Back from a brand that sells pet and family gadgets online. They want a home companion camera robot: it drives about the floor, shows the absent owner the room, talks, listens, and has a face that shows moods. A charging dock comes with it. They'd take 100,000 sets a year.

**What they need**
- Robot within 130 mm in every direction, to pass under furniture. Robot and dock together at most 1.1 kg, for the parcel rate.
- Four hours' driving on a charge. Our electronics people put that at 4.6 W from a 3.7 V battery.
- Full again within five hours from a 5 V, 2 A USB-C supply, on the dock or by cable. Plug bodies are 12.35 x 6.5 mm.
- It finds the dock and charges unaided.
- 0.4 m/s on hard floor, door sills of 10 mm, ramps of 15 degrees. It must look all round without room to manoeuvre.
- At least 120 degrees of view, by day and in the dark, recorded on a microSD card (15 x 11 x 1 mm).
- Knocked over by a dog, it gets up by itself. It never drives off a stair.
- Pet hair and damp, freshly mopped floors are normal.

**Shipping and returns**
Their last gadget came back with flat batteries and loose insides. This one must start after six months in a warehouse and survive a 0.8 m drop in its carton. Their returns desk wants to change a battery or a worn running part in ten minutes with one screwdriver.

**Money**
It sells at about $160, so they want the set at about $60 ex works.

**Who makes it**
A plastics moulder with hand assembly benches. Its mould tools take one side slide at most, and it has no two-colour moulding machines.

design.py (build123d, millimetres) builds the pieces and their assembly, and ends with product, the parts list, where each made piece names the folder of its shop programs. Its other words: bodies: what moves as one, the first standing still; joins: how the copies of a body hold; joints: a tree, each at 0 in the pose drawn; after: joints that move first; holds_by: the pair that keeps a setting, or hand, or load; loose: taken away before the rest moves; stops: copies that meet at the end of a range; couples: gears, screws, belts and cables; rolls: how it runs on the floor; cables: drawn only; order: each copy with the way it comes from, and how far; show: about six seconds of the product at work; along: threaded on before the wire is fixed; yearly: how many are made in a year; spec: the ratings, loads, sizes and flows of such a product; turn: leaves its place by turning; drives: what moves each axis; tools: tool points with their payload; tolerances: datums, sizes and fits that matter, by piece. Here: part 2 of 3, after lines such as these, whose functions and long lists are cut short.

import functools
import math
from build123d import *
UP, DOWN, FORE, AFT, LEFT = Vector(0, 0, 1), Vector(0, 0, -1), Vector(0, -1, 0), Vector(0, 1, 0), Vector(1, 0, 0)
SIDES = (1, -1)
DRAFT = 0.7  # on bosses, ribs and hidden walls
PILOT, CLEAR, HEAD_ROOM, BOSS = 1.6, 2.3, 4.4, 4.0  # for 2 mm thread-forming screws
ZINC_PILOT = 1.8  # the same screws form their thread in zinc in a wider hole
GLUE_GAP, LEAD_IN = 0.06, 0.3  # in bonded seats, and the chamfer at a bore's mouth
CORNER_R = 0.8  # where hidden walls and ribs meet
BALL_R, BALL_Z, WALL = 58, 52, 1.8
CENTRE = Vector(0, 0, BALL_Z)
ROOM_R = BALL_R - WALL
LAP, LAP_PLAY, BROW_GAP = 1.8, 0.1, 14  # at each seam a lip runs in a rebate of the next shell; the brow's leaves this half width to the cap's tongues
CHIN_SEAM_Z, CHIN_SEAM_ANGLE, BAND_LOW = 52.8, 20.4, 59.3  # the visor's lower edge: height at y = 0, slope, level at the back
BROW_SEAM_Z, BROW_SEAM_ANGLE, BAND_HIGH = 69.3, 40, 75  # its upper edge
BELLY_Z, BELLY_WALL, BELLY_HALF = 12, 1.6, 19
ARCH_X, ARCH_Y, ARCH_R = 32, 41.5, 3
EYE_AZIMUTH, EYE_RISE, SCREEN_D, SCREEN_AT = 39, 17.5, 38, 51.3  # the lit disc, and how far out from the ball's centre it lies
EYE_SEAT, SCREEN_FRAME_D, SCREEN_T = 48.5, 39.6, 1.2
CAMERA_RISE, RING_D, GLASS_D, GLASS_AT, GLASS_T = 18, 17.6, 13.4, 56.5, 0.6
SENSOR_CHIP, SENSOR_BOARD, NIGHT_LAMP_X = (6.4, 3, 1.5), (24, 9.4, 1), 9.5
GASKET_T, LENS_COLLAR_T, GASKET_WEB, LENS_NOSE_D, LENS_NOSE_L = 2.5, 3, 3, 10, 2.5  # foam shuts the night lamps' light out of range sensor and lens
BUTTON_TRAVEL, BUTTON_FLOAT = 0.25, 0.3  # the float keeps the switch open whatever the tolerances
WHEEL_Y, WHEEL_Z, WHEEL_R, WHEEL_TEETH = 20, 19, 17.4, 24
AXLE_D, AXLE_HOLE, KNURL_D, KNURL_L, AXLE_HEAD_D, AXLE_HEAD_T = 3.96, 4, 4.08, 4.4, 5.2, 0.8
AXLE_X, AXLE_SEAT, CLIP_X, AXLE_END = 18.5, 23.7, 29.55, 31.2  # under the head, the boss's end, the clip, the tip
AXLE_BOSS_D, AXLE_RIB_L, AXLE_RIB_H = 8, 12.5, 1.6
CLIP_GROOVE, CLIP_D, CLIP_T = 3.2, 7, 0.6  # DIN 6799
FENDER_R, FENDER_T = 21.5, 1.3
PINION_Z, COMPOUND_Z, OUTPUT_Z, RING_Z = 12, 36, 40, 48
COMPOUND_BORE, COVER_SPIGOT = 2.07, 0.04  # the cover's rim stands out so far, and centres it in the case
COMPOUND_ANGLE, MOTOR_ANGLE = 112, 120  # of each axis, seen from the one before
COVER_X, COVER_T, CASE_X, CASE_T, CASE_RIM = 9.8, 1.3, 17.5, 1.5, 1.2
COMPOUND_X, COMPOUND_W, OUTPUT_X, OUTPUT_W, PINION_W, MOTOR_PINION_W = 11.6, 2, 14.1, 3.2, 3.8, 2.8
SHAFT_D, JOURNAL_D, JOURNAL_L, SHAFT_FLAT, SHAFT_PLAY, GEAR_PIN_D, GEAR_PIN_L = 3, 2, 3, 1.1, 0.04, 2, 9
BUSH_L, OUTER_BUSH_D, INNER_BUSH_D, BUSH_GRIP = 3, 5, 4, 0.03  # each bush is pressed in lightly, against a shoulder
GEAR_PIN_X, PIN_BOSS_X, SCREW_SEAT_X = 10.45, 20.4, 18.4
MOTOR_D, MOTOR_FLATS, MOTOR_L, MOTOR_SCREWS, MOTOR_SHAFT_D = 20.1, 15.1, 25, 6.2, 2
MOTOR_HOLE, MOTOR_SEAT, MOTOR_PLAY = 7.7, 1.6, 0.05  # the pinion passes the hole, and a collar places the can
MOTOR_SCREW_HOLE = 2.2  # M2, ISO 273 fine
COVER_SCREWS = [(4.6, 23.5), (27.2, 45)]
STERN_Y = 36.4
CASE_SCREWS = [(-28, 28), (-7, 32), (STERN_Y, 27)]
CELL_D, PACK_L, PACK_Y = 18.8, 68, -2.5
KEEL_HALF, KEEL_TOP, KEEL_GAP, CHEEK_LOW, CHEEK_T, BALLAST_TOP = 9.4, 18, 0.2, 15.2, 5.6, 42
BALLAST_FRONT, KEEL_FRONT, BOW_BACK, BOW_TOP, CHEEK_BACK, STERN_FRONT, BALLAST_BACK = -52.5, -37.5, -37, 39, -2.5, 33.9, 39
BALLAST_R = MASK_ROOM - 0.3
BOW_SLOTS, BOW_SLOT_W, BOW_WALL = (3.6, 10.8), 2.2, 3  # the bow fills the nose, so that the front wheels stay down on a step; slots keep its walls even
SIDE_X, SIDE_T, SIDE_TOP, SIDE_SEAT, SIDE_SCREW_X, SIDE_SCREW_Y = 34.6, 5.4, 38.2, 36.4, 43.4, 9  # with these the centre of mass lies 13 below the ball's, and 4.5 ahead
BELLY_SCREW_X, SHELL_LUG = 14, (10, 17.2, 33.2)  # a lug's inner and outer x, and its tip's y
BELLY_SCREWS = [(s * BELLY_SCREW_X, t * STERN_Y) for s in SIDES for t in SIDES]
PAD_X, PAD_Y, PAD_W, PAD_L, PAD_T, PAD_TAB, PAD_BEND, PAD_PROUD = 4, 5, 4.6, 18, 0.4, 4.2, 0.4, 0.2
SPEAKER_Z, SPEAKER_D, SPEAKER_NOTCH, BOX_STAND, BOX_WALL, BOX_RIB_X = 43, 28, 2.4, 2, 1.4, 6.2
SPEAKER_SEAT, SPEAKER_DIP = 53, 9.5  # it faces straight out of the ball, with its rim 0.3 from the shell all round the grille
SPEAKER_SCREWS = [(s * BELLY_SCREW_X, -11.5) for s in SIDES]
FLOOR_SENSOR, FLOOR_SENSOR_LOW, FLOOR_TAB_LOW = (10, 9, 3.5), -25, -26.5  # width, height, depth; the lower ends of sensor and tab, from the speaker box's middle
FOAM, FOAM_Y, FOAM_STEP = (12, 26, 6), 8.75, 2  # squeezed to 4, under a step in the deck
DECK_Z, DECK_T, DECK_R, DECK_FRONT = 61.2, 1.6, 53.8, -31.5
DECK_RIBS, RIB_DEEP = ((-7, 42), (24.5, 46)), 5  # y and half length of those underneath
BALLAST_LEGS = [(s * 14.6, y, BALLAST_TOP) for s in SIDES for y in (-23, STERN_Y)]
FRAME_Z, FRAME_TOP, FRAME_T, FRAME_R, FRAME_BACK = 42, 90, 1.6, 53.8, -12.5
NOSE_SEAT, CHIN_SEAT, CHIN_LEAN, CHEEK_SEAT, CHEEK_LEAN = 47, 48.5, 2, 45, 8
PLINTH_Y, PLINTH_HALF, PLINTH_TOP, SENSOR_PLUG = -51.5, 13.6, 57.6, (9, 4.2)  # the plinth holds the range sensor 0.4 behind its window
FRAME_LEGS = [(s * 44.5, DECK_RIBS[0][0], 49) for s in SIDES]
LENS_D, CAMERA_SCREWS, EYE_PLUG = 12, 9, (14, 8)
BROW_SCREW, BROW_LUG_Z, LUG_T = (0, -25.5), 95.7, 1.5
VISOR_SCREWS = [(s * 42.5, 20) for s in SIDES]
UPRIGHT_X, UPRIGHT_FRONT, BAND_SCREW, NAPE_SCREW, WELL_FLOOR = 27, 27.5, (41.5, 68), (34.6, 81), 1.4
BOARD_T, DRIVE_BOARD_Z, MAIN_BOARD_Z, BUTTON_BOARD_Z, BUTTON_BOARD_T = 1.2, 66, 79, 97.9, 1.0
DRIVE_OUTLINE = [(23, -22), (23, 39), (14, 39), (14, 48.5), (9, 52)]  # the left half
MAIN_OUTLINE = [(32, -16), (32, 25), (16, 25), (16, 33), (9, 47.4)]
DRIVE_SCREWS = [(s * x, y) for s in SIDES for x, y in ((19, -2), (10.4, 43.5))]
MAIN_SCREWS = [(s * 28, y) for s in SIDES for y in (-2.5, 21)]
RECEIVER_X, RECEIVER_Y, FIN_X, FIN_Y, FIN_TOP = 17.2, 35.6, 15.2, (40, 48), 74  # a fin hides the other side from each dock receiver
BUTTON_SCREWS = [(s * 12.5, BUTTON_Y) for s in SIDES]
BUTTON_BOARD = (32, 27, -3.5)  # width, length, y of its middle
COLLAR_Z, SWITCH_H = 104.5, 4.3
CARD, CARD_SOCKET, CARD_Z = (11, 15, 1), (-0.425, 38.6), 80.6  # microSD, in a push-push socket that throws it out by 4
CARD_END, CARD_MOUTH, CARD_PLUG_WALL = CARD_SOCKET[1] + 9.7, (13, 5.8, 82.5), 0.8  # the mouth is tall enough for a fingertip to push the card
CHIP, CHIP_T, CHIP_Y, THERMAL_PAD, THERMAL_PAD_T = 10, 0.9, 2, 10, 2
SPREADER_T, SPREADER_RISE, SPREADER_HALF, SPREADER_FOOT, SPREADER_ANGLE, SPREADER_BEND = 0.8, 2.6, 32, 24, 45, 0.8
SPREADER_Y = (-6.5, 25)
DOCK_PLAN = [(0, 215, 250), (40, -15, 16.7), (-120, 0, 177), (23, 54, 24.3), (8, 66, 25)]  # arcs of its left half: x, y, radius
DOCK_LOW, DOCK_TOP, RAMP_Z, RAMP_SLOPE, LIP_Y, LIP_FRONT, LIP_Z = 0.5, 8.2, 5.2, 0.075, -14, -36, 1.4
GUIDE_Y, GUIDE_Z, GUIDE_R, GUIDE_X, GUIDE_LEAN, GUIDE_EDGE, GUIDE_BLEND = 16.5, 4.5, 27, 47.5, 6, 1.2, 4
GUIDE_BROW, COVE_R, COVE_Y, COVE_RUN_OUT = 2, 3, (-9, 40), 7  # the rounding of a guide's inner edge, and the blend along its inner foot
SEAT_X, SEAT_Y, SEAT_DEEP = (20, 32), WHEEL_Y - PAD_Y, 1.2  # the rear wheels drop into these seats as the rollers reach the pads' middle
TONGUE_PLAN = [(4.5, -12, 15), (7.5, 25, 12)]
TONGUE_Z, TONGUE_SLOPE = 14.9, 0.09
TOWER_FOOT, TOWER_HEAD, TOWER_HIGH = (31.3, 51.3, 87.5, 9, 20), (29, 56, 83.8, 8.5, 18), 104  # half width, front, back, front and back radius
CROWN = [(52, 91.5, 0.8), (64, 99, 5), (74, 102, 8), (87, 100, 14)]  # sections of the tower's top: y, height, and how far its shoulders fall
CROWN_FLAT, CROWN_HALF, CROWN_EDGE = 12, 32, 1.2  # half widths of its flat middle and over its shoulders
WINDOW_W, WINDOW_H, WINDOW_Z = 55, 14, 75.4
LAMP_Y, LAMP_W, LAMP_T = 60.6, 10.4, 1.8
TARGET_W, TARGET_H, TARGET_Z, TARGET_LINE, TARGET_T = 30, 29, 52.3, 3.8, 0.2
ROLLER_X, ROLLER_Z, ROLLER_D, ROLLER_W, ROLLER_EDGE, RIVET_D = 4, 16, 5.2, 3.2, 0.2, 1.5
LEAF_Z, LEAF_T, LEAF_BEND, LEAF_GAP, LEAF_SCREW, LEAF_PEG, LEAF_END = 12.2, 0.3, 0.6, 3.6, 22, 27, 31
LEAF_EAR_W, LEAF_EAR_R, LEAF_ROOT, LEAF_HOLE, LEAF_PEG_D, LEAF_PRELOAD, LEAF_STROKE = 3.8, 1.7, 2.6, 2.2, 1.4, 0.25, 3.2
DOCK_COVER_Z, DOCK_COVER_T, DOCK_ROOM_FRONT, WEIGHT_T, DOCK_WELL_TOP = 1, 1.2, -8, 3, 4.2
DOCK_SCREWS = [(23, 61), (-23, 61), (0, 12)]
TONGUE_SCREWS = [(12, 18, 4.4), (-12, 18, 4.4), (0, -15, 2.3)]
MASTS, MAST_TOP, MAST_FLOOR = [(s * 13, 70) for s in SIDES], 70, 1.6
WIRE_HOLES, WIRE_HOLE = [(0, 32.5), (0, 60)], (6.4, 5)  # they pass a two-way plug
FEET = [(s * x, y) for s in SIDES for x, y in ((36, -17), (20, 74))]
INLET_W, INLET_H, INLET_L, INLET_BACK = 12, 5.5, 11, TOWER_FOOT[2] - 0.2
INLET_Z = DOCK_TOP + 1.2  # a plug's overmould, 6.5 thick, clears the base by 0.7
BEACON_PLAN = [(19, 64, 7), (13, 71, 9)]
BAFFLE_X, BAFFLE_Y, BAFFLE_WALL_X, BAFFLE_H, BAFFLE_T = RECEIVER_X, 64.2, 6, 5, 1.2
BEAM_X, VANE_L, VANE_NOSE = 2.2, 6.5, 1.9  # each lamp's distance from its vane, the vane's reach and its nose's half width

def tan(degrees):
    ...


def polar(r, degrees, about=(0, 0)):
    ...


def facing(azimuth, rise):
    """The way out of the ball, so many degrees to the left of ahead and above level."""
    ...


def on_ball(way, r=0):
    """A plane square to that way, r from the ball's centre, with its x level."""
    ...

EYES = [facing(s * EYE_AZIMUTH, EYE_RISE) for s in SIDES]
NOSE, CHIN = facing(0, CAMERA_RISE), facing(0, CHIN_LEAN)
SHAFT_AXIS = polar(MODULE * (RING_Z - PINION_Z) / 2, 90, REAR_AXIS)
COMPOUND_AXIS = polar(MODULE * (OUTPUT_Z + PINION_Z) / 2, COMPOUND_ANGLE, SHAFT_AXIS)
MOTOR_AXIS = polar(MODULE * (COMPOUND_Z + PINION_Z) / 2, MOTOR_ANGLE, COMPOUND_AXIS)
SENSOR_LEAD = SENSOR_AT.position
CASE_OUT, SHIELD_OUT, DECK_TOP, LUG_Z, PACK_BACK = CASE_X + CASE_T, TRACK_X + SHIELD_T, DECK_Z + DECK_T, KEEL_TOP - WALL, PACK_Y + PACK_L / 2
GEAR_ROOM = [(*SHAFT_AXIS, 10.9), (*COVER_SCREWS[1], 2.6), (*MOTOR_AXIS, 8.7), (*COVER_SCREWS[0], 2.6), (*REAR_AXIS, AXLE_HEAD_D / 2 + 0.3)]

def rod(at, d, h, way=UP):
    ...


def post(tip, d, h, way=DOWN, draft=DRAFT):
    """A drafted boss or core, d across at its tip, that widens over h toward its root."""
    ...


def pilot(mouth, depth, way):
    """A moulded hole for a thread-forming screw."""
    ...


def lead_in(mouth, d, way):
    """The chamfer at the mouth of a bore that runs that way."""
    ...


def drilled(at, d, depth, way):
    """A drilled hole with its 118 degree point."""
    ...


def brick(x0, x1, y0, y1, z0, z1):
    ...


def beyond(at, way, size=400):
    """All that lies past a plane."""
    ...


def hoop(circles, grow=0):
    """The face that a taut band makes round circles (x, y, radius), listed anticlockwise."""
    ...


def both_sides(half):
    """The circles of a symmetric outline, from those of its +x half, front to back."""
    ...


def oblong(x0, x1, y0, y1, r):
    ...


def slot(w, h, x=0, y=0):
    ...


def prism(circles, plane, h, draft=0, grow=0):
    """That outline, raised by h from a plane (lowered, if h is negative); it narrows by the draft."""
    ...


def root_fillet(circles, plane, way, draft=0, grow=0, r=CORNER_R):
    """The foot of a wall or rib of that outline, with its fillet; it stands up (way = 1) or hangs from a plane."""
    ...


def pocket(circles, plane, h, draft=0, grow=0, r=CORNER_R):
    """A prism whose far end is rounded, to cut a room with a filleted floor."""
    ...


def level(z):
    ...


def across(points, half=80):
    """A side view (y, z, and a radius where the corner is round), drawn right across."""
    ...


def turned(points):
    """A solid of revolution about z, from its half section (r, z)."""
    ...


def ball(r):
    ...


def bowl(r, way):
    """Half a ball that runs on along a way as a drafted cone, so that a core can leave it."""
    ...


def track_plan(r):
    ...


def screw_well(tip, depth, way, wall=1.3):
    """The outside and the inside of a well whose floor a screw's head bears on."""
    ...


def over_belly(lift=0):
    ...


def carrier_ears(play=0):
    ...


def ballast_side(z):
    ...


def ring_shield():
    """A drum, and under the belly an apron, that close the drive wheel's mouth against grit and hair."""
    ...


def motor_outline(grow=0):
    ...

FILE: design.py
@functools.cache
def make_left_gear_case():
    inner, outer, reach = Plane.YZ.offset(CASE_X), Plane.YZ.offset(CASE_OUT), ARCH_X - 0.3 - CASE_OUT
    with BuildPart() as case:
        add(prism(track_plan(FENDER_R + FENDER_T), inner, CASE_T))
        fender = prism(track_plan(FENDER_R + FENDER_T), outer, reach, DRAFT) - pocket(track_plan(FENDER_R + 0.05), outer.offset(reach), -reach, DRAFT)
        add(fender & beyond((0, 0, WHEEL_Z + 2), UP))
        add(root_fillet(GEAR_ROOM, inner, -1, DRAFT, CASE_RIM + 0.13, CASE_RIM / 2) & prism(track_plan(FENDER_R + FENDER_T), outer, -4))
        add(ball(ROOM_R - 0.3) & over_belly(BELLY_WALL + KEEL_GAP), mode=Mode.INTERSECT)
        add(prism(GEAR_ROOM, outer, COVER_X - CASE_OUT, DRAFT, CASE_RIM + 0.15))
        add(pocket(GEAR_ROOM, Plane.YZ.offset(COVER_X), CASE_X - COVER_X, DRAFT, 0.1, CASE_RIM / 2), mode=Mode.SUBTRACT)
        add(ring_shield())
        collar, rim = inner * Pos(MOTOR_AXIS), CASE_T + MOTOR_SEAT
        extrude(collar * motor_outline(CASE_RIM + 0.1), amount=rim)
        extrude(collar * Pos(0, 0, CASE_T) * motor_outline(MOTOR_PLAY), amount=MOTOR_SEAT, mode=Mode.SUBTRACT)
        extrude(collar * Pos(0, 0, rim) * motor_outline(MOTOR_PLAY + LEAD_IN), amount=-LEAD_IN, taper=45, mode=Mode.SUBTRACT)
        for y in (WHEEL_Y, -WHEEL_Y):  # ribbed bosses for the axles
            add(post((AXLE_SEAT, y, WHEEL_Z), AXLE_BOSS_D, AXLE_SEAT - CASE_OUT, -LEFT))
            add([prism([(y, WHEEL_Z, 0.55), (*polar(AXLE_RIB_L - 0.55, angle, (y, WHEEL_Z)), 0.55)], outer, AXLE_RIB_H) for angle in (0, 90, 180)])
            add([rod((CASE_X, y, WHEEL_Z), AXLE_HOLE, 10, LEFT), rod((AXLE_X, y, WHEEL_Z), AXLE_HEAD_D + 0.2, AXLE_X - CASE_X, -LEFT), lead_in((AXLE_X, y, WHEEL_Z), AXLE_HOLE, LEFT)], mode=Mode.SUBTRACT)
        add([post((x, *axis), d, x - CASE_OUT, -LEFT) for x, axis, d in ((SHIELD_OUT, SHAFT_AXIS, OUTER_BUSH_D + 2.4), (PIN_BOSS_X, COMPOUND_AXIS, BOSS))])
        add([rod((ballast_side(z), y, z), 4.4, 0.5, LEFT) for y, z in CASE_SCREWS])
        add([bush_seat(CASE_X, OUTER_BUSH_D, LEFT), rod((CASE_X, *SHAFT_AXIS), SHAFT_D + 0.4, 5, LEFT)], mode=Mode.SUBTRACT)
        add([pin_seat(), lead_in((CASE_X, *COMPOUND_AXIS), GEAR_PIN_D + 0.05, LEFT)], mode=Mode.SUBTRACT)
        add([rod((SCREW_SEAT_X, y, z), HEAD_ROOM, 1, LEFT) for y, z in COVER_SCREWS + CASE_SCREWS], mode=Mode.SUBTRACT)  # keeps the heads clear of the wheels
        add(rod((CASE_X, *MOTOR_AXIS), MOTOR_HOLE, CASE_T, LEFT), mode=Mode.SUBTRACT)
        add([rod((CASE_X - 1, y, z), CLEAR, CASE_T + 1, LEFT) for y, z in COVER_SCREWS + CASE_SCREWS], mode=Mode.SUBTRACT)
        add([rod((CASE_X - 1, y, z), MOTOR_SCREW_HOLE, CASE_T + 1, LEFT) for y, z in motor_screws()], mode=Mode.SUBTRACT)
    return case.part


def bush_seat(x, d, way):
    return rod((x, *SHAFT_AXIS), d - BUSH_GRIP, BUSH_L, way) + lead_in((x, *SHAFT_AXIS), d - BUSH_GRIP, way)


def pin_seat():
    """Blind in case and cover, so that the pin can't walk out against the battery."""
    return rod((GEAR_PIN_X - 0.1, *COMPOUND_AXIS), GEAR_PIN_D + 0.05, GEAR_PIN_L + 0.2, LEFT)


def motor_screws():
    return [(MOTOR_AXIS[0] + s * MOTOR_SCREWS, MOTOR_AXIS[1]) for s in SIDES]


@functools.cache
def make_left_gear_cover():
    face, bush = COVER_X + COVER_T, OUTPUT_X - 0.2
    with BuildPart() as cover:
        add(prism(GEAR_ROOM, Plane.YZ.offset(COVER_X), COVER_T, grow=COVER_SPIGOT))
        for y, z in COVER_SCREWS:
            add(post((CASE_X, y, z), BOSS, CASE_X - face, -LEFT))
            add(rod((CASE_X, y, z), PILOT, 5.8, -LEFT), mode=Mode.SUBTRACT)
        add(post((bush, *SHAFT_AXIS), INNER_BUSH_D + 2.2, bush - face, -LEFT))
        add(rod((face, *COMPOUND_AXIS), BOSS, COMPOUND_X - 0.15 - face, LEFT))
        add([bush_seat(bush, INNER_BUSH_D, -LEFT), pin_seat()], mode=Mode.SUBTRACT)
    return cover.part


def make_right_gear_case():
    with BuildPart() as case:
        add(make_left_gear_case())
        mirror(about=Plane.YZ, mode=Mode.REPLACE)
    return case.part


def make_right_gear_cover():
    with BuildPart() as cover:
        add(make_left_gear_cover())
        mirror(about=Plane.YZ, mode=Mode.REPLACE)
    return cover.part


# Frames

BOX_AT = Location(Plane((0, BALLAST_BACK - (SPEAKER_Z - KEEL_TOP) * tan(DRAFT + 0.3), SPEAKER_Z), x_dir=-LEFT, z_dir=facing(180, DRAFT + 0.3)))
SPEAKER_WAY = facing(180, -SPEAKER_DIP)
SPEAKER_AT = Location(Plane(CENTRE + SPEAKER_WAY * SPEAKER_SEAT, x_dir=-LEFT, z_dir=SPEAKER_WAY))  # the back of the speaker's rim
FLOOR_SENSOR_AT = BOX_AT * Pos(0, FLOOR_SENSOR_LOW, BOX_STAND + BOX_WALL)


def ballast_holes():
    """Pilot holes for thread-forming screws: mouth, way in, depth."""
    sides = [((s * ballast_side(z), y, z), LEFT * -s, 5.6 if y > 0 else 7) for s in SIDES for y, z in CASE_SCREWS]
    back = [(tuple((BOX_AT * Pos(x, y)).position), -facing(180, DRAFT + 0.3), 6) for x, y in SPEAKER_SCREWS]
    return sides + back + [(leg, DOWN, 5.4) for leg in BALLAST_LEGS] + [((x, y, KEEL_TOP), UP, 5.4) for x, y in BELLY_SCREWS]


def pad_window():
    """Keeps the ballast clear of the charging pads."""
    return prism(oblong(-7.3, 7.3, PAD_Y - 13, PAD_Y + 12, 1.5), level(KEEL_TOP + 1), -7, 2)


@functools.cache
def ballast_casting():
    draft, split_at = DRAFT + 0.3, level(KEEL_TOP)
    bow, stern = oblong(-CASE_X, CASE_X, -BALL_R, CHEEK_BACK, 1.5), oblong(-CASE_X, CASE_X, STERN_FRONT, BALLAST_BACK, 1.5)
    with BuildPart() as ballast:
        for outline in (bow, stern):
            add(prism(outline, split_at, BALLAST_TOP - KEEL_TOP, draft))
        add(prism(oblong(-CASE_X, CASE_X, 0.8 - SHELL_LUG[2], CHEEK_BACK, 1.5), split_at, CHEEK_LOW - KEEL_TOP, draft))
        add(prism(oblong(-KEEL_HALF, KEEL_HALF, KEEL_FRONT, BALLAST_BACK - 1, 1.5), split_at, BELLY_Z - KEEL_TOP, draft))
        add(over_belly(BELLY_WALL + KEEL_GAP), mode=Mode.INTERSECT)
        with BuildSketch(Plane.XZ.offset(-STERN_Y)):  # the battery slides out backward through this gate
            half = [(4.5, KEEL_TOP), (CELL_D / 2 + 0.4, KEEL_TOP + 5.3), (CELL_D / 2 + 0.8, BALLAST_TOP + 1)]
            Polygon(*half, *[(-x, z) for x, z in half[::-1]], align=None)
        extrude(amount=4, both=True, mode=Mode.SUBTRACT)
        gap = CASE_X - CHEEK_T + 0.4
        add(prism(oblong(-gap, gap, BOW_BACK - 0.4, 10, 2), level(BALLAST_TOP), KEEL_TOP - BALLAST_TOP, draft), mode=Mode.SUBTRACT)
        add(across([(-60, BOW_TOP), (BOW_BACK + 3, BOW_TOP), (BOW_BACK + 8, 50), (-60, 50)]), mode=Mode.SUBTRACT)  # clears the face frame
        slots = [prism(oblong(s * x - BOW_SLOT_W / 2, s * x + BOW_SLOT_W / 2, -BALL_R, BOW_BACK - BOW_WALL, 0.7), level(BOW_TOP), KEEL_TOP + BOW_WALL - BOW_TOP, draft) for s in SIDES for x in BOW_SLOTS]
        add([room & ball(BALLAST_R - BOW_WALL) for room in slots], mode=Mode.SUBTRACT)
        add([pad_window(), *carrier_ears(0.1), beyond((0, BALLAST_FRONT, BOW_TOP), facing(0, -draft))], mode=Mode.SUBTRACT)
        add(ball(BALLAST_R), mode=Mode.INTERSECT)
    return ballast.part


@functools.cache
def make_ballast():
    with BuildPart() as ballast:
        add(ballast_casting())
        add([drilled(Vector(at) - way * 0.3, ZINC_PILOT, depth + 0.3, way) for at, way, depth in ballast_holes()], mode=Mode.SUBTRACT)
    return ballast.part


def make_side_weight():
    face, reach = SIDE_X + SIDE_T, SIDE_SCREW_X + 2.2
    with BuildPart() as weight:
        add(brick(SIDE_X, face, -50, 50, 0, 50) & beyond((SIDE_X, 0, SIDE_TOP), -facing(90, 89)))
        add(ball(ROOM_R - 0.3), mode=Mode.INTERSECT)
        add([beyond((SIDE_X, 0, CHIN_SEAM_Z - LAP - 0.5), Vector(tan(1), s * tan(CHIN_SEAM_ANGLE), 1)) for s in SIDES], mode=Mode.SUBTRACT)  # clears the mask's lip
        for y in (SIDE_SCREW_Y, -SIDE_SCREW_Y):  # forked lugs, which need no core
            add(prism(oblong(y - 2.8, y + 2.8, SIDE_SEAT - 0.03, SIDE_SEAT + LUG_T + 0.03, 0.3), Plane.YZ.offset(face), reach - face, 0.55))
            add(prism([(SIDE_SCREW_X, y, CLEAR / 2), (reach + 2, y, CLEAR / 2 + 0.1)], level(SIDE_SEAT - 1), LUG_T + 2), mode=Mode.SUBTRACT)
    return weight.part


def chassis_legs():
    return [screw_well(leg, DECK_Z + DECK_T / 2 - leg[2], UP, 1.2) for leg in FRAME_LEGS + BALLAST_LEGS]


def upright_holes(length=6.2):
    return [rod((s * UPRIGHT_X, y - 6.2, z), PILOT, length, AFT) for s in SIDES for y, z in (BAND_SCREW, NAPE_SCREW)]


def chassis_windows():
    """Ways for the plugs of motors and pads, and room for the sockets of battery and speaker."""
    y = MOTOR_AXIS[0]
    return [oblong(s * 45.8 - 3.2, s * 45.8 + 3.2, y - 7.7, y + 7.7, 1.5) for s in SIDES] + [oblong(-9, 9, -29, -23.5, 1.5), oblong(-7.9, 7.9, 30.3, 46.3, 1.5)]


@functools.cache
def make_chassis():
    with BuildPart() as chassis:
        with BuildSketch(level(DECK_Z)) as deck:
            half = [(20, DECK_FRONT), (41.5, FRAME_BACK + 1), (60, FRAME_BACK + 1), (60, 60)]
            Polygon(*half, *[(-x, y) for x, y in half[::-1]], align=None)
            fillet(deck.vertices(), 3)
            Circle(DECK_R, mode=Mode.INTERSECT)
            add([hoop(window) for window in chassis_windows()], mode=Mode.SUBTRACT)
        extrude(amount=DECK_T)
        ribs = [(slot(2 * reach, 1.4, 0, y), level(DECK_Z), -1) for y, reach in DECK_RIBS]
        ribs += [(oblong(x - 0.7, x + 0.7, y, UPRIGHT_FRONT + 2, 0.3), level(DECK_TOP), 1) for x, y in MAIN_SCREWS if y < 0]
        for outline, deck_face, way in ribs:
            add([prism(outline, deck_face, way * RIB_DEEP, DRAFT), root_fillet(outline, deck_face, way, DRAFT)])
        step = oblong(-FOAM[0] / 2, FOAM[0] / 2, FOAM_Y - FOAM[1] / 2, FOAM_Y + FOAM[1] / 2, 1.5)
        add([prism(step, level(DECK_Z), -FOAM_STEP, 2, 1), root_fillet(step, level(DECK_Z), -1, 2, 1)])
        add(pocket(step, level(DECK_TOP), -FOAM_STEP, 2, -0.6), mode=Mode.SUBTRACT)
        add([outside for outside, _ in chassis_legs()])
        add([hollow for _, hollow in chassis_legs()], mode=Mode.SUBTRACT)
        for spots, top in ((DRIVE_SCREWS, DRIVE_BOARD_Z), (MAIN_SCREWS, MAIN_BOARD_Z), (VISOR_SCREWS, BAND_HIGH - LUG_T)):
            for x, y in spots:
                add(post((x, y, top), BOSS, top - DECK_TOP))
                add(pilot((x, y, top), min(top - DECK_Z, 6.6), DOWN), mode=Mode.SUBTRACT)
        for x in (UPRIGHT_X, -UPRIGHT_X):  # uprights for the screws of rear band and nape
            for y, z in (BAND_SCREW, NAPE_SCREW):
                add(prism(oblong(x - 2.2, x + 2.2, UPRIGHT_FRONT, y + (z - DECK_TOP) * tan(0.55), 0.6), level(DECK_TOP), z + 2.4 - DECK_TOP, 0.55))
        add(upright_holes(7), mode=Mode.SUBTRACT)
        add([prism(oblong(s * FIN_X - 0.75, s * FIN_X + 0.75, *FIN_Y, 0.4), level(DECK_TOP), FIN_TOP - DECK_TOP, DRAFT) for s in SIDES])
    return chassis.part


def frame_body(inset, r=0):
    """The face frame's facets: a seat for each eye, for the camera and for the range sensor; r rounds their edges."""
    cheeks = [(facing(s * 90, CHEEK_LEAN), CHEEK_SEAT) for s in SIDES]
    foot = FRAME_Z - 2
    plinth = (oblong(-PLINTH_HALF, PLINTH_HALF, PLINTH_Y, -38, 2.6), level(foot), PLINTH_TOP - inset - foot, CHIN_LEAN, (BALL_Z - foot) * tan(CHIN_LEAN) - inset)
    with BuildPart() as body:
        add(brick(-60, 60, -60, 0, foot - 2, 100))
        for way, seat_r in [(EYES[0], EYE_SEAT), (EYES[1], EYE_SEAT), (NOSE, NOSE_SEAT), (CHIN, CHIN_SEAT), (UP, FRAME_TOP - BALL_Z), *cheeks]:
            add(beyond(CENTRE + way * (seat_r - inset), way), mode=Mode.SUBTRACT)
        if r:
            fillet([edge for edge in body.edges() if edge.center().Z > foot and edge.center().Y < -1], r)
        add(bowl(FRAME_R - inset, DOWN), mode=Mode.INTERSECT)
        add(pocket(*plinth, r) if r else prism(*plinth))
    return body.part


def behind_frame():
    return beyond((0, FRAME_BACK, FRAME_Z), facing(180, 3))


def frame_openings(front=-53):
    """For the plugs of eyes and range sensor, and the lens with its screws; they all run straight ahead."""
    plugs = [(CENTRE + way * (EYE_SEAT - FRAME_T / 2), *EYE_PLUG) for way in EYES] + [(SENSOR_LEAD, *SENSOR_PLUG)]
    nose = CENTRE + NOSE * (NOSE_SEAT - FRAME_T / 2)
    holes = [(nose, LENS_D + 0.3), (nose + LEFT * CAMERA_SCREWS, 2.5), (nose - LEFT * CAMERA_SCREWS, 2.5)]
    windows = [prism(oblong(p.X - w / 2, p.X + w / 2, p.Z - h / 2 - 0.4, p.Z + h / 2 + 0.4, 0.8), Plane.XZ.offset(-p.Y - 9), p.Y + 9 - front) for p, w, h in plugs]
    return windows + [rod(p + AFT * 4, d, p.Y + 4 - front, FORE) for p, d in holes]


@functools.cache
def make_face_frame():
    with BuildPart() as frame:
        add(frame_body(0))
        add([frame_body(FRAME_T, CORNER_R), behind_frame(), beyond((0, 0, FRAME_Z), DOWN)], mode=Mode.SUBTRACT)
        for x, y, z in FRAME_LEGS:  # feet that reach back under the chassis's legs
            foot = prism([(x, y, 3), (math.copysign(CHEEK_SEAT + 2, x), FRAME_BACK - 4, 3)], level(FRAME_Z), FRAME_T + 0.4) - (frame_body(FRAME_T, CORNER_R) - behind_frame())
            add([foot, post((x, y, z), BOSS + 0.2, z - FRAME_Z)])
            add(rod((x, y, z), PILOT, 5.6, DOWN), mode=Mode.SUBTRACT)
        add(post((*BROW_SCREW, BROW_LUG_Z), BOSS + 0.2, BROW_LUG_Z - FRAME_TOP))
        add(rod((*BROW_SCREW, BROW_LUG_Z), PILOT, 5.6, DOWN), mode=Mode.SUBTRACT)
        add(frame_openings(), mode=Mode.SUBTRACT)
    return frame.part


def make_speaker_box():
    """Its cup holds the speaker up to the grille. It is the battery's door too; z = 0 is the ballast's back."""
    bore, floor, rim, blend = SPEAKER_D / 2 - 2, BOX_STAND + BOX_WALL, BOX_AT.inverse() * SPEAKER_AT, BOX_WALL / 2
    wells = [screw_well((x, y, 0), floor, UP, 1) for x, y in SPEAKER_SCREWS]
    root, reach = bore + BOX_WALL + 0.2, rim.position.Z + 4
    with BuildPart() as cup:
        with BuildSketch(Plane.XZ) as section:
            Polygon((0, BOX_STAND), (root + blend, BOX_STAND), (root + blend, floor), (root, floor), (bore + BOX_WALL, reach), (bore + 0.1, reach), (bore - 0.1, floor), (0, floor), align=None)
            fillet([section.vertices().sort_by_distance((r, floor, 0))[0] for r in (root, bore)], blend)
        revolve(axis=Axis.Z)
        split(bisect_by=Plane(rim), keep=Keep.BOTTOM)
    with BuildPart() as box:
        add([cup.part, prism([(0, 0, root + blend + 0.1), *[(x, y, HEAD_ROOM / 2 + 1.15) for x, y in SPEAKER_SCREWS[::-1]]], level(BOX_STAND), BOX_WALL)])
        add(prism(oblong(-FLOOR_SENSOR[0] / 2, FLOOR_SENSOR[0] / 2, FLOOR_TAB_LOW, -13, 0.6), level(BOX_STAND), BOX_WALL))  # a tab for the floor sensor
        add([outside for outside, _ in wells])
        add([hollow for _, hollow in wells], mode=Mode.SUBTRACT)
        stop = BOX_AT.position.Y + BOX_STAND - PACK_BACK - 0.4
        add([prism(oblong(x - 0.7, x + 0.7, -10, 4, 0.4), level(BOX_STAND), -stop, DRAFT) for x in (BOX_RIB_X, -BOX_RIB_X)])  # they hold the battery in
        add(brick(-SPEAKER_D, 0, -SPEAKER_NOTCH / 2, SPEAKER_NOTCH / 2, rim.position.Z - SPEAKER_NOTCH, reach), mode=Mode.SUBTRACT)  # the lead is laid in here
    return box.part


def bent_strip(points, t, r, w):
    """Sheet, t thick and w wide along y, bent along a middle line (x, z) with inner radius r."""
    with BuildPart() as strip:
        with BuildSketch(Plane.XZ):
            with BuildLine():
                FilletPolyline(*points, radius=r + t / 2)
                offset(amount=t / 2, side=Side.BOTH)
            make_face()
            for end, before in ((points[0], points[1]), (points[-1], points[-2])):
                way = Vector(end) - Vector(before)
                with Locations(Pos(end) * Rot(0, 0, math.degrees(math.atan2(way.Y, way.X)))):
                    Rectangle(t, 1.2 * t, align=(Align.MIN, Align.CENTER), mode=Mode.SUBTRACT)
        extrude(amount=w / 2, both=True)
    return strip.part


PAD_LINE = [((PAD_T - PAD_L) / 2, PAD_TAB), ((PAD_T - PAD_L) / 2, PAD_T / 2), ((PAD_L - PAD_T) / 2, PAD_T / 2), ((PAD_L - PAD_T) / 2, PAD_TAB)]
SPREADER_TOP = SPREADER_FOOT - SPREADER_RISE / tan(SPREADER_ANGLE)
SPREADER_LINE = [(s * x, z + SPREADER_T / 2) for s in (-1, 1) for x, z in ((SPREADER_TOP, SPREADER_RISE), (SPREADER_FOOT, 0), (SPREADER_HALF, 0))[::s]]


def make_charging_pad():
    with BuildPart() as pad:
        add(bent_strip(PAD_LINE, PAD_T, PAD_BEND, PAD_W))
    return pad.part


def make_heat_spreader():
    with BuildPart() as spreader:
        with Locations((0, sum(SPREADER_Y) / 2)):
            add(bent_strip(SPREADER_LINE, SPREADER_T, SPREADER_BEND, SPREADER_Y[1] - SPREADER_Y[0]))
        with Locations(*MAIN_SCREWS):
            Hole(CLEAR / 2)
    return spreader.part


def flat_piece(w, length, t, r=1):
    with BuildPart() as piece:
        with BuildSketch():
            RectangleRounded(w, length, r)
        extrude(amount=t)
    return piece.part


def make_battery_foam():
    return flat_piece(*FOAM)


def make_thermal_pad():
    return flat_piece(THERMAL_PAD, THERMAL_PAD, THERMAL_PAD_T)


def bare_board(outline, holes, t=BOARD_T):
    with BuildPart() as board:
        with BuildSketch():
            add(outline)
            for x, y, d in holes:
                with Locations((x, y)):
                    Circle(d / 2, mode=Mode.SUBTRACT)
        extrude(amount=t)
    return board.part


def rounded_outline(half, r=1.5):
    with BuildSketch() as outline:
        Polygon(*half, *[(-x, y) for x, y in half[::-1]], align=None)
        fillet(outline.vertices(), r)
    return outline.sketch


def make_drive_board():
    return bare_board(rounded_outline(DRIVE_OUTLINE), [(x, y, 2.2) for x, y in DRIVE_SCREWS])


def make_main_board():
    return bare_board(rounded_outline(MAIN_OUTLINE), [(x, y, 2.2) for x, y in MAIN_SCREWS])


def make_button_board():
    w, length, y = BUTTON_BOARD
    return bare_board(hoop(oblong(-w / 2, w / 2, y - length / 2, y + length / 2, 2)), [(x, y, 2.2) for x, y in BUTTON_SCREWS], BUTTON_BOARD_T)

BAFFLE_PEGS = [(s * BAFFLE_WALL_X, -0.5) for s in SIDES]


def make_beacon_board():
    pegs = [(s * BAFFLE_X + x, BAFFLE_Y + y, 1.5) for s in SIDES for x, y in BAFFLE_PEGS]
    return bare_board(hoop(both_sides(BEACON_PLAN)), [(x, y, 2.2) for x, y in MASTS] + pegs)


# Dock

def ramp(y):
    return RAMP_Z + RAMP_SLOPE * y


def under_ramp(drop=0):
    knee = (DOCK_TOP - RAMP_Z) / RAMP_SLOPE
    return across([(-60, -9), (110, -9), (110, DOCK_TOP - drop), (knee, DOCK_TOP - drop), (LIP_Y, ramp(LIP_Y) - drop, 80), (LIP_FRONT, LIP_Z - drop), (-60, LIP_Z - drop)])


def dock_plan(z0, z1, inset=0):
    return prism(both_sides(DOCK_PLAN), level(z0), z1 - z0, 2, -inset - (z0 - DOCK_LOW) * tan(2))


def guide_foot(s, z):
    """Where a guide's arch starts to blend into the base, behind (s = 1) or in front, and where it runs out at height z."""
    angle = math.degrees(math.asin((z + GUIDE_BLEND - GUIDE_Z) / (GUIDE_R + GUIDE_BLEND)))
    arch_y, arch_z = polar(GUIDE_R, angle)
    return (GUIDE_Y + s * arch_y, GUIDE_Z + arch_z), (GUIDE_Y + s * polar(GUIDE_R + GUIDE_BLEND, angle)[0], z)


def guide(inset, low):
    """The left side guide, or the hollow in it."""
    lean = facing(90, -GUIDE_LEAN)
    with BuildPart() as part:
        with BuildSketch(Plane.YZ.offset(30)):
            if inset:
                add(hoop([(GUIDE_Y, GUIDE_Z, GUIDE_R - inset), (GUIDE_Y, -60, GUIDE_R - inset + 2)]))
            else:
                (front, toe), (back, heel) = guide_foot(-1, ramp(GUIDE_Y - GUIDE_R - GUIDE_BLEND) - 0.4), guide_foot(1, DOCK_TOP - 0.4)
                with BuildLine():
                    ThreePointArc(front, (GUIDE_Y, GUIDE_Z + GUIDE_R), back)
                    RadiusArc(front, toe, GUIDE_BLEND)
                    RadiusArc(heel, back, GUIDE_BLEND)
                    Polyline(toe, (toe[0], -20), (heel[0], -20), heel)
                make_face()
        extrude(amount=40, dir=LEFT)
        add(beyond((0, 0, -3), UP), mode=Mode.INTERSECT)
        add(beyond(Vector(GUIDE_X, 0, 0) + lean * inset, lean), mode=Mode.INTERSECT)
        add(Solid.make_cone(DOCK_PLAN[2][2] + 0.35 - inset, DOCK_PLAN[2][2] + 0.35 - inset - 40 * tan(2), 40, Plane((*DOCK_PLAN[2][:2], -4), x_dir=AFT, z_dir=UP)), mode=Mode.INTERSECT)
        if not inset:
            rim = lambda face: [e for e in face.edges() if e.bounding_box().min.Z > 0 and e.bounding_box().size.Y > 1]
            fillet(rim(part.faces().filter_by(GeomType.PLANE).sort_by(Axis.X)[0]), GUIDE_BROW)
            fillet(rim(part.faces().filter_by(GeomType.CONE)[0]), GUIDE_EDGE)
        add(beyond((0, 0, low), UP), mode=Mode.INTERSECT)
    return part.part


def guide_cove():
    """The blend between the ramp and the left guide's inner face; it runs out at both ends."""
    (front, back), sunk = COVE_Y, 0.05
    with BuildPart() as cove:
        for y, r in ((front, 0.3), (front + COVE_RUN_OUT, COVE_R), (back - COVE_RUN_OUT, COVE_R), (back, 0.3)):
            x, z, reach = GUIDE_X + ramp(y) * tan(GUIDE_LEAN), ramp(y), 0.7 * r
            toe, top = (x - reach, z - sunk), (x + reach * tan(GUIDE_LEAN) + sunk, z + reach)
            with BuildSketch(Plane.XZ.offset(-y)):
                with BuildLine():
                    RadiusArc(top, toe, r)
                    Polyline(toe, (x + 0.6, z - 0.6), top)
                make_face()
        loft(ruled=True)
    return cove.part


def tower_plan(z, inset=0):
    f = (z - DOCK_TOP) / (TOWER_HIGH - DOCK_TOP)
    half, front, back, nose_r, tail_r = (a + f * (b - a) for a, b in zip(TOWER_FOOT, TOWER_HEAD))
    return both_sides([(half - nose_r, front + nose_r, nose_r - inset), (half - tail_r, back - tail_r, tail_r - inset)])


def tower_body(inset=0, low=DOCK_TOP):
    return Solid.make_loft([(level(z) * hoop(tower_plan(z, inset))).outer_wire() for z in (low, TOWER_HIGH)], True)


@functools.cache
def crown(drop=0):
    """The tower's top is flat across its middle, rolls off at the shoulders, and falls to a straight front edge."""
    with BuildPart() as cushion:
        for y, z, fall in CROWN:
            with BuildSketch(Plane.XZ.offset(-y)):
                with BuildLine():
                    Line((-CROWN_FLAT, z - drop), (CROWN_FLAT, z - drop))
                    for s in SIDES:
                        TangentArc((s * CROWN_FLAT, z - drop), (s * CROWN_HALF, z - drop - fall), tangent=(s, 0))
                    Polyline((CROWN_HALF, z - drop - fall), (CROWN_HALF, 0), (-CROWN_HALF, 0), (-CROWN_HALF, z - drop - fall))
                make_face()
        loft()
    return cushion.part


def inlet_notch(grow=0.1):
    back = TOWER_FOOT[2]
    return prism(oblong(-INLET_W / 2, INLET_W / 2, back - INLET_L, back + 4, 0.2), level(DOCK_TOP - 1), INLET_Z + INLET_H + grow - DOCK_TOP + 1, 4, grow + 0.55)


def inlet_cradle():
    """A plinth with cheeks, and two stops that take the plug's push."""
    half, front = INLET_W / 2, INLET_BACK - INLET_L
    walls = prism(oblong(-half - 1.5, half + 1.5, front - 1.5, INLET_BACK - 2.5, 0.8), level(DOCK_TOP), INLET_Z + 4 - DOCK_TOP, DRAFT)
    room = prism(oblong(-half, half, front, INLET_BACK, 0.1), level(INLET_Z), 5, -DRAFT, GLUE_GAP) + prism(oblong(-2.5, 2.5, front - 3, front + 1, 0.1), level(INLET_Z), 5, -DRAFT)
    return walls - room + brick(-half, half, front, INLET_BACK, DOCK_TOP, INLET_Z)


def wheel_seats(grow=0):
    axis = (SEAT_Y, ramp(SEAT_Y) + WHEEL_Z - SEAT_DEEP)
    return [rod((s * (SEAT_X[0] - grow), *axis), 2 * (WHEEL_Z + grow), SEAT_X[1] - SEAT_X[0] + 2 * grow, LEFT * s) for s in SIDES]


def wire_hole(x, y, z, h, grow=0):
    w, length = WIRE_HOLE
    return prism(oblong(x - w / 2, x + w / 2, y - length / 2, y + length / 2, 0.8), level(z), h, grow=grow)


def dock_room():
    room = dock_plan(-1, 12, WALL) & under_ramp(WALL) & beyond((0, DOCK_ROOM_FRONT, 0), facing(180, -2))
    return room - [prism(oblong(s * (GUIDE_X + 8.5) - 10, s * (GUIDE_X + 8.5) + 10, -20, 50, 1), level(-1), 12, -1) for s in SIDES] - wheel_seats(WALL)


@functools.cache
def make_dock_base():
    with BuildPart() as base:
        add(dock_plan(DOCK_LOW, DOCK_TOP))
        fillet(base.faces().sort_by(Axis.Z)[-1].edges(), 2.2)
        add(under_ramp(), mode=Mode.INTERSECT)
        add(wheel_seats(), mode=Mode.SUBTRACT)
        left, hollow = guide(0, DOCK_LOW), guide(WALL, -1) - beyond((0, 0, 28), UP)
        add([left, left.mirror(Plane.YZ)])
        add([guide_cove(), guide_cove().mirror(Plane.YZ)])
        collar = prism(tower_plan(DOCK_TOP, WALL + 0.15), level(DOCK_TOP), 2.8, 4) - prism(tower_plan(DOCK_TOP, WALL + 1.5), level(DOCK_TOP), 2.8)  # places the tower
        add([collar - inlet_notch(), inlet_cradle()])
        add([post((x, y, MAST_TOP), 8, MAST_TOP - DOCK_TOP, draft=1) for x, y in MASTS])
        for x in (ROLLER_X, -ROLLER_X):  # seats for the contact springs
            add(prism([(x, LEAF_SCREW, 2.1), (x, LEAF_PEG, 1.7)], level(6.5), LEAF_Z - 6.5, DRAFT))
            add([rod((x, LEAF_PEG, LEAF_Z), LEAF_PEG_D, 1), post((x, 0, LEAF_Z - LEAF_STROKE), 2.4, 4.7)])  # a peg, and a stop that keeps a finger from setting the leaf
            add(rod((x, LEAF_SCREW, LEAF_Z), PILOT, 6.2, DOWN), mode=Mode.SUBTRACT)
        add([dock_room(), hollow, hollow.mirror(Plane.YZ)], mode=Mode.SUBTRACT)
        add([post((x, y, MAST_TOP - MAST_FLOOR), 5, MAST_TOP, draft=1) + rod((x, y, MAST_TOP), CLEAR, 3, DOWN) for x, y in MASTS], mode=Mode.SUBTRACT)
        for x, y in DOCK_SCREWS:
            add(post((x, y, 10.4), BOSS + 0.2, 10.4 - ramp(min(y, 40)) + 1) + post((x, y, DOCK_WELL_TOP), BOSS + 0.2, ramp(min(y, 40)) - DOCK_WELL_TOP - 0.5, UP))
            add(pilot((x, y, DOCK_WELL_TOP), 5.2, UP), mode=Mode.SUBTRACT)
        for x, y, z in TONGUE_SCREWS:
            add(rod((x, y, z), 5, 1))
            add([rod((x, y, z), HEAD_ROOM, 5, DOWN), rod((x, y, z), CLEAR, 5)], mode=Mode.SUBTRACT)
        add([wire_hole(x, y, 3, 6) for x, y in WIRE_HOLES], mode=Mode.SUBTRACT)
        add([rod((x, y, DOCK_COVER_Z), 8.6, 1, DOWN) for x, y in FEET if y < 0], mode=Mode.SUBTRACT)
    return base.part


@functools.cache
def make_dock_cover():
    with BuildPart() as cover:
        add(prism(both_sides(DOCK_PLAN), level(DOCK_COVER_Z), DOCK_COVER_T, grow=-WALL - 0.25))
        add(brick(2.1 - GUIDE_X, GUIDE_X - 2.1, DOCK_ROOM_FRONT + 0.3, 100, 0, 5), mode=Mode.INTERSECT)
        wells = [screw_well((x, y, DOCK_WELL_TOP), DOCK_WELL_TOP - DOCK_COVER_Z - 0.5, DOWN, 1.1) for x, y in DOCK_SCREWS]
        add([outside for outside, _ in wells])
        add([hollow for _, hollow in wells], mode=Mode.SUBTRACT)
    return cover.part


WEIGHT_OUTLINE = [(4, 27, 2), (42, 27, 3), (42, 60, 6), (24, 82, 6), (-24, 82, 6), (-42, 60, 6), (-42, 27, 3), (-4, 27, 2), (-4, 65, 2), (4, 65, 2)]  # x, y, radius
WEIGHT_HOLE = 7


def make_dock_weight():
    with BuildPart() as weight:
        with BuildSketch() as outline:
            Polygon(*[p[:2] for p in WEIGHT_OUTLINE], align=None)
            for x, y, r in WEIGHT_OUTLINE:
                fillet(outline.vertices().sort_by_distance((x, y, 0))[0], r)
            with Locations(*DOCK_SCREWS[:2]):
                Circle(WEIGHT_HOLE / 2, mode=Mode.SUBTRACT)
        extrude(amount=WEIGHT_T)
    return weight.part


def over_tongue(drop=0):
    return beyond((0, 0, TONGUE_Z - drop), Vector(0, -TONGUE_SLOPE, 1))


def roller_windows():
    return [prism(oblong(s * ROLLER_X - 3.3, s * ROLLER_X + 3.3, -3.3, 3.3, 0.5), level(10), 10) for s in SIDES]


@functools.cache
def make_tongue():
    plan = both_sides(TONGUE_PLAN)
    with BuildPart() as hollow:
        add(prism(plan, level(-1), 24, 1.5, 0.4 - WALL) - over_tongue(WALL))
        fillet(hollow.faces().sort_by(Axis.Z)[-1].edges(), WALL / 2)
    with BuildPart() as tongue:
        add(prism(plan, level(0), 24, 1.5, 0.4) - over_tongue())
        fillet(tongue.faces().sort_by(Axis.Z)[-1].edges(), 0.9)
        add(hollow.part, mode=Mode.SUBTRACT)
        for x, y, z in TONGUE_SCREWS:
            add(post((x, y, z), BOSS, 16, UP) - over_tongue(WALL / 2) - rod((x, y, z), PILOT, 8.5))
        add(prism(oblong(-6.5, 6.5, 4.2, 5.6, 0.4), level(LEAF_Z + LEAF_T - LEAF_PRELOAD), 1.8))  # holds the contact springs down
        add([under_ramp(), *roller_windows()], mode=Mode.SUBTRACT)
    return tongue.part


def window_seat(play=0, reach=5):
    return prism(slot(WINDOW_W, WINDOW_H, 0, WINDOW_Z), Plane.XZ.offset(reach - 55), -reach - 11, 2, reach * tan(2) - play)


@functools.cache
def make_tower():
    with BuildPart() as tower:
        add(tower_body())
        add(crown(WALL) + beyond((0, 0, WINDOW_Z), DOWN), mode=Mode.INTERSECT)
        add([tower_body(WALL, DOCK_TOP - 1), window_seat(), inlet_notch()], mode=Mode.SUBTRACT)
    return tower.part


@functools.cache
def make_beacon_window():
    with BuildPart() as window:
        add(tower_body() & window_seat(GLUE_GAP))
        add(tower_body(WALL), mode=Mode.SUBTRACT)
    return window.part


def lamp_slot(play=0, h=24):
    return prism(slot(LAMP_W, LAMP_T, 0, LAMP_Y), level(TOWER_HIGH - 1), -h, 0.6, -play)


@functools.cache
def make_tower_top():
    board_top = MAST_TOP + BOARD_T
    with BuildPart() as top:
        add(tower_body(low=board_top + 12) & crown())
        fillet([edge for edge in top.edges() if edge.bounding_box().min.Z > board_top + 16 and edge.distance_to(tower_body().shell()) < 0.01], CROWN_EDGE)
        add(crown(WALL), mode=Mode.SUBTRACT)
        lip = prism(tower_plan(98, WALL + 0.1), level(88), 14) - prism(tower_plan(98, WALL + 1.2), level(88), 14)
        add((lip & crown(WALL / 2)) - crown(WALL + 2))
        for x, y in MASTS:
            add((post((x, y, board_top), BOSS - 0.1, 32, UP, 0.55) & crown(WALL / 2)) - post((x, y, board_top + 16), PILOT - 0.25, 16, DOWN, 0.55))
        add(lamp_slot(), mode=Mode.SUBTRACT)
    return top.part


def make_light_pipe():
    with BuildPart() as pipe:
        add(lamp_slot(GLUE_GAP, TOWER_HIGH - MAST_TOP - BOARD_T - 3.5))
        add(crown(0.3), mode=Mode.INTERSECT)
    return pipe.part


def make_baffle():
    """A lamp stands each side of the vane, whose nose cuts its beam off 3 degrees past straight ahead"""
    half, back = BAFFLE_WALL_X + 0.7, 1
    vane, nose = oblong(-0.6, 0.6, 0.5 - VANE_L, back, 0.3), oblong(-VANE_NOSE, VANE_NOSE, -VANE_L, 1.2 - VANE_L, 0.15)
    with BuildPart() as baffle:  # y = 0 is the lamps' line
        add(brick(-half - 0.1, half + 0.1, -VANE_L - 0.1, back + 0.1, BAFFLE_H, BAFFLE_H + BAFFLE_T))
        for outline in (vane, nose, *[oblong(x - 0.7, x + 0.7, -2, back, 0.3) for x, _ in BAFFLE_PEGS]):
            add(prism(outline, level(BAFFLE_H), -BAFFLE_H, DRAFT))
        add([rod((x, y, 0), 1.3, BOARD_T, DOWN) for x, y in BAFFLE_PEGS])
    return baffle.part


def leaf_ears():
    ear = LEAF_GAP / 2 + LEAF_T / 2
    return [(-ear, ROLLER_Z - LEAF_Z + LEAF_EAR_W / 2), (-ear, LEAF_T / 2), (ear, LEAF_T / 2), (ear, ROLLER_Z - LEAF_Z + LEAF_EAR_W / 2)]


LEAF_WAIST = LEAF_GAP / 2 - LEAF_BEND - 0.1
LEAF_FLANK = [(LEAF_WAIST, 0), (LEAF_WAIST, 4), (LEAF_ROOT, LEAF_SCREW - 3), (LEAF_ROOT, LEAF_END)]


def make_contact_spring():
    with BuildPart() as spring:
        add(bent_strip(leaf_ears(), LEAF_T, LEAF_BEND, LEAF_EAR_W))
        fillet(spring.edges().filter_by(Axis.X).group_by(Axis.Z)[-1], LEAF_EAR_R)
        with BuildSketch():
            Polygon(*LEAF_FLANK, *[(-x, y) for x, y in LEAF_FLANK[::-1]], align=None)
        extrude(amount=LEAF_T)
        add([rod((0, LEAF_SCREW, 0), LEAF_HOLE, 1), rod((0, LEAF_PEG, 0), LEAF_PEG_D + 0.1, 1), rod((-4, 0, ROLLER_Z - LEAF_Z), RIVET_D + 0.1, 8, LEFT)], mode=Mode.SUBTRACT)
    return spring.part


def make_roller():
    with BuildPart() as roller:
        Cylinder(ROLLER_D / 2, ROLLER_W, align=(Align.CENTER, Align.CENTER, Align.MIN))
        chamfer(roller.edges().filter_by(GeomType.CIRCLE), ROLLER_EDGE)
        Hole(RIVET_D / 2 + 0.05)
    return roller.part


# The robot finds this target of white reflective film with its camera, squares up to it, and turns about by its gyro.
# It then backs along the beacon: each of its receivers gets both codes of the baffle ahead of it while it is in line, and only the left or right one when it strays.
TARGET_KEY = [(-7.5, -7), (7.5, -7), (7.5, 0), (3.8, 0), (3.8, 7.5), (-3.8, 7.5), (-3.8, 0), (-7.5, 0)]


def make_target_frame():
    with BuildPart() as frame:
        with BuildSketch():
            Rectangle(TARGET_W, TARGET_H)
            Rectangle(TARGET_W - 2 * TARGET_LINE, TARGET_H - 2 * TARGET_LINE, mode=Mode.SUBTRACT)
        extrude(amount=TARGET_T)
    return frame.part


def make_target_key():
    with BuildPart() as key:
        with BuildSketch():
            Polygon(*TARGET_KEY, align=None)
        extrude(amount=TARGET_T)
    return key.part


# Bought parts

def make_screw(length):
    """Thread-forming pan-head screw, 2 mm."""
    with BuildPart() as screw:
        add(turned([(0, -length), (0.2, -length), (1, 1.6 - length), (1, 0), (1.9, 0), (1.9, 0.96), (1.3, 1.66), (0, 1.66)]))
        add([brick(-1, 1, -0.2, 0.2, 0.8, 2), brick(-0.2, 0.2, -1, 1, 0.8, 2)], mode=Mode.SUBTRACT)
    return screw.part


def make_motor_screw():
    with BuildPart() as screw:
        add(turned([(0, -4), (0.75, -4), (1, -3.76), (1, 0), (2, 0), (2, 0.72), (1.2, 1.6), (0, 1.6)]))
        add([brick(-1, 1, -0.2, 0.2, 0.8, 2), brick(-0.2, 0.2, -1, 1, 0.8, 2)], mode=Mode.SUBTRACT)
    return screw.part


def make_motor():
    with BuildPart() as motor:
        extrude(motor_outline(), amount=-MOTOR_L)
        add(rod((0, 0, 0), 6.1, CASE_T))
        add(brick(-8, 8, -7.5, 7.5, -MOTOR_L - 1.6, -MOTOR_L))  # the encoder's board; its two Hall sensors stand a quarter turn apart, and so tell the sense of rotation
        add([Rot(0, 0, 45 * s) * brick(4.7, 7.7, -1.5, 1.5, -MOTOR_L - 3, -MOTOR_L - 1.6) for s in SIDES])
        add([rod((x, 0, 0), 2, 3.2, DOWN) for x in (MOTOR_SCREWS, -MOTOR_SCREWS)], mode=Mode.SUBTRACT)
        Hole(MOTOR_SHAFT_D / 2 + 0.02)
    return motor.part


def make_motor_shaft():
    tip = CASE_OUT - COMPOUND_X
    with BuildPart() as shaft:
        add(turned([(0, tip), (0.8, tip), (1.02, tip - 0.2), (1.02, tip - 3), (1, tip - 3), (1, -MOTOR_L - 2), (4.2, -MOTOR_L - 2), (4.2, -MOTOR_L - 4), (0, -MOTOR_L - 4)]))  # a knurled end, and the encoder's magnet
    return shaft.part


def make_bush(bore, d):
    with BuildPart() as bush:
        Cylinder(d / 2, BUSH_L, align=(Align.CENTER, Align.CENTER, Align.MIN))
        chamfer(bush.edges().filter_by(GeomType.CIRCLE), 0.2)
        Hole(bore / 2)
    return bush.part


def make_gear_pin():
    with BuildPart() as pin:
        Cylinder(GEAR_PIN_D / 2, GEAR_PIN_L, align=(Align.CENTER, Align.CENTER, Align.MIN))
        chamfer(pin.edges().filter_by(GeomType.CIRCLE), 0.2)
    return pin.part


def make_clip():
    with BuildPart() as clip:
        with BuildSketch():
            Circle(CLIP_D / 2)
            Circle(CLIP_GROOVE / 2, mode=Mode.SUBTRACT)
            Rectangle(CLIP_D, 0.84 * CLIP_GROOVE, align=(Align.MIN, Align.CENTER), mode=Mode.SUBTRACT)
        extrude(amount=CLIP_T)
    return clip.part


def make_battery():
    with BuildPart() as pack:
        with BuildSketch(Plane.XZ):
            with Locations((0, CELL_D - 0.2)):
                SlotOverall(2 * CELL_D - 0.4, CELL_D, rotation=90)
        extrude(amount=PACK_L / 2, both=True)
        fillet(pack.edges().filter_by(Axis.Y, reverse=True), 1)
    return pack.part


def make_speaker():
    r = SPEAKER_D / 2
    with BuildPart() as speaker:  # z = 0 is the back of its rim
        add(turned([(0, -3.9), (6.75, -3.9), (6.75, -2), (11, -2), (11.7, 0), (r, 0), (r, 1.1), (r - 2, 1.1), (r - 2, 0.5), (5, -0.7), (0, 0.3)]))
    return speaker.part


def make_floor_sensor():
    w, h, t = FLOOR_SENSOR
    with BuildPart() as sensor:  # y = 0 is the end that looks down, z = 0 the face that is glued
        add(brick(-w / 2, w / 2, 0, h, 0, t))
        add([rod((s * w / 4, 0, t / 2), 2.6, 0.4, AFT) for s in SIDES], mode=Mode.SUBTRACT)
    return sensor.part


def make_screen_frame():
    w, h = EYE_PLUG
    with BuildPart() as frame:
        Cylinder(SCREEN_FRAME_D / 2, SCREEN_AT - EYE_SEAT, align=(Align.CENTER, Align.CENTER, Align.MIN))
        add(rod((0, 0, SCREEN_AT - EYE_SEAT), SCREEN_D, SCREEN_T, DOWN), mode=Mode.SUBTRACT)
        add(prism(oblong(-w / 2, w / 2, -h / 2, h / 2, 1), Plane.XY, -2))  # its driver and flex socket
    return frame.part


def make_disc(d, t):
    with BuildPart() as disc:
        Cylinder(d / 2, t, align=(Align.CENTER, Align.CENTER, Align.MIN))
    return disc.part


CAMERA_DEEP = 8
LENS_FRONT = GLASS_AT - 0.9 - NOSE_SEAT + FRAME_T  # so near the glass that the ring leaves its 137 degrees free


def make_camera():
    front, shoulder, nose = LENS_FRONT, LENS_FRONT - LENS_NOSE_L, LENS_NOSE_D / 2
    with BuildPart() as camera:  # z = 0 is the face of its lens holder
        add(turned([(0, 0), (LENS_D / 2, 0), (LENS_D / 2, shoulder), (nose, shoulder), (nose, front), (2.8, front), (2.8, front - 0.3), (1.6, front + 0.3), (0, front + 0.5)]))
        add([brick(-7.5, 7.5, -7.5, 7.5, -7, 0), prism(slot(2 * CAMERA_SCREWS + 4.4, 4.4), Plane.XY, -7), brick(-11, 11, -9, 9, -CAMERA_DEEP, -7)])
        add([rod((x, 0, 0), PILOT, 6, DOWN) for x in (CAMERA_SCREWS, -CAMERA_SCREWS)], mode=Mode.SUBTRACT)
    return camera.part


def make_range_sensor():
    t = SENSOR_BOARD[2]
    with BuildPart() as sensor:
        Box(*SENSOR_BOARD, align=(Align.CENTER, Align.CENTER, Align.MIN))
        with Locations((0, 0, t)):
            Box(*SENSOR_CHIP, align=(Align.CENTER, Align.CENTER, Align.MIN))
        add([rod((s * NIGHT_LAMP_X, 0, t), 3, 1.3) for s in SIDES])
    return sensor.part


def make_switch_body():
    with BuildPart() as body:
        add([brick(-3, 3, -3, 3, 0, 3.5)] + [brick(s * 3, s * 4.5, t * 1.9, t * 2.6, 0, 0.3) for s in SIDES for t in SIDES])
        add(rod((0, 0, SWITCH_H - 1.6 - BUTTON_TRAVEL), 3.7, 3), mode=Mode.SUBTRACT)
    return body.part


def make_card_socket():
    (w, length, t), (x, y), low = CARD, CARD_SOCKET, CARD_Z - MAIN_TOP
    with BuildPart() as socket:  # Hirose DM3AT
        add(brick(-6.925, 6.925, -7.825, 8.125, 0, 1.68))
        add(brick(0.01 - w / 2 - x, w / 2 - 0.01 - x, CARD_END - length - y, 9, low + 0.01, low + t - 0.01), mode=Mode.SUBTRACT)
    return socket.part


def make_inlet():
    with BuildPart() as inlet:  # USB-C receptacle: its mouth is 8.34 x 2.56
        add(brick(-INLET_W / 2, INLET_W / 2, -INLET_L, 0, 0, INLET_H))
        add(prism(slot(8.34, 2.56, 0, INLET_H / 2), Plane.XZ, 6.2), mode=Mode.SUBTRACT)
        add(brick(-3.35, 3.35, -6.3, -1.5, INLET_H / 2 - 0.35, INLET_H / 2 + 0.35))
    return inlet.part


RIVET_GRIP = LEAF_GAP + 2 * LEAF_T


def make_rivet():
    r = RIVET_D / 2
    with BuildPart() as rivet:
        add(turned([(0, 0.9), (0.8, 0.7), (1.3, 0), (r, 0), (r, -RIVET_GRIP), (1.3, -RIVET_GRIP), (0.8, -RIVET_GRIP - 0.7), (0, -RIVET_GRIP - 0.9)]))
    return rivet.part


def make_foot():
    with BuildPart() as foot:
        add(turned([(0, 0), (4, 0), (3.35, -1), (0, -1)]))
    return foot.part


# Places

def pointing(at, way=UP):
    return Location(Plane(at, z_dir=way))


def on_axis(s, x, axis, turn=0):
    """On an axis of the left (s = 1) or right drive, x from the middle, with z outward."""
    return Location(Plane((s * x, *axis), x_dir=AFT, z_dir=LEFT * s)) * Rot(0, 0, s * turn)


def meshed(turn, teeth, toward, mate):
    """How far a gear is turned to mesh with one of so many teeth that sees it at that angle."""
    return toward + 180 + 180 / mate - (turn - toward) * teeth / mate


SHAFT_TURN = 90 - 90 * RING_Z / PINION_Z
COMPOUND_TURN = meshed(SHAFT_TURN, OUTPUT_Z, COMPOUND_ANGLE, PINION_Z)
MOTOR_TURN = meshed(COMPOUND_TURN, COMPOUND_Z, MOTOR_ANGLE, PINION_Z)
FRONT_AXIS = (-WHEEL_Y, WHEEL_Z)
MOTOR_AT = [on_axis(s, CASE_OUT, MOTOR_AXIS) * Rot(180, 0, 0) for s in SIDES]
CAMERA_AT = Location(on_ball(NOSE, NOSE_SEAT - FRAME_T))
MAIN_TOP, DRIVE_TOP, BUTTON_TOP, BEACON_TOP = MAIN_BOARD_Z + BOARD_T, DRIVE_BOARD_Z + BOARD_T, BUTTON_BOARD_Z + BUTTON_BOARD_T, MAST_TOP + BOARD_T
TOWER_FACE = Vector(0, DOCK_TOP - TOWER_HIGH, TOWER_HEAD[1] - TOWER_FOOT[1]).normalized()
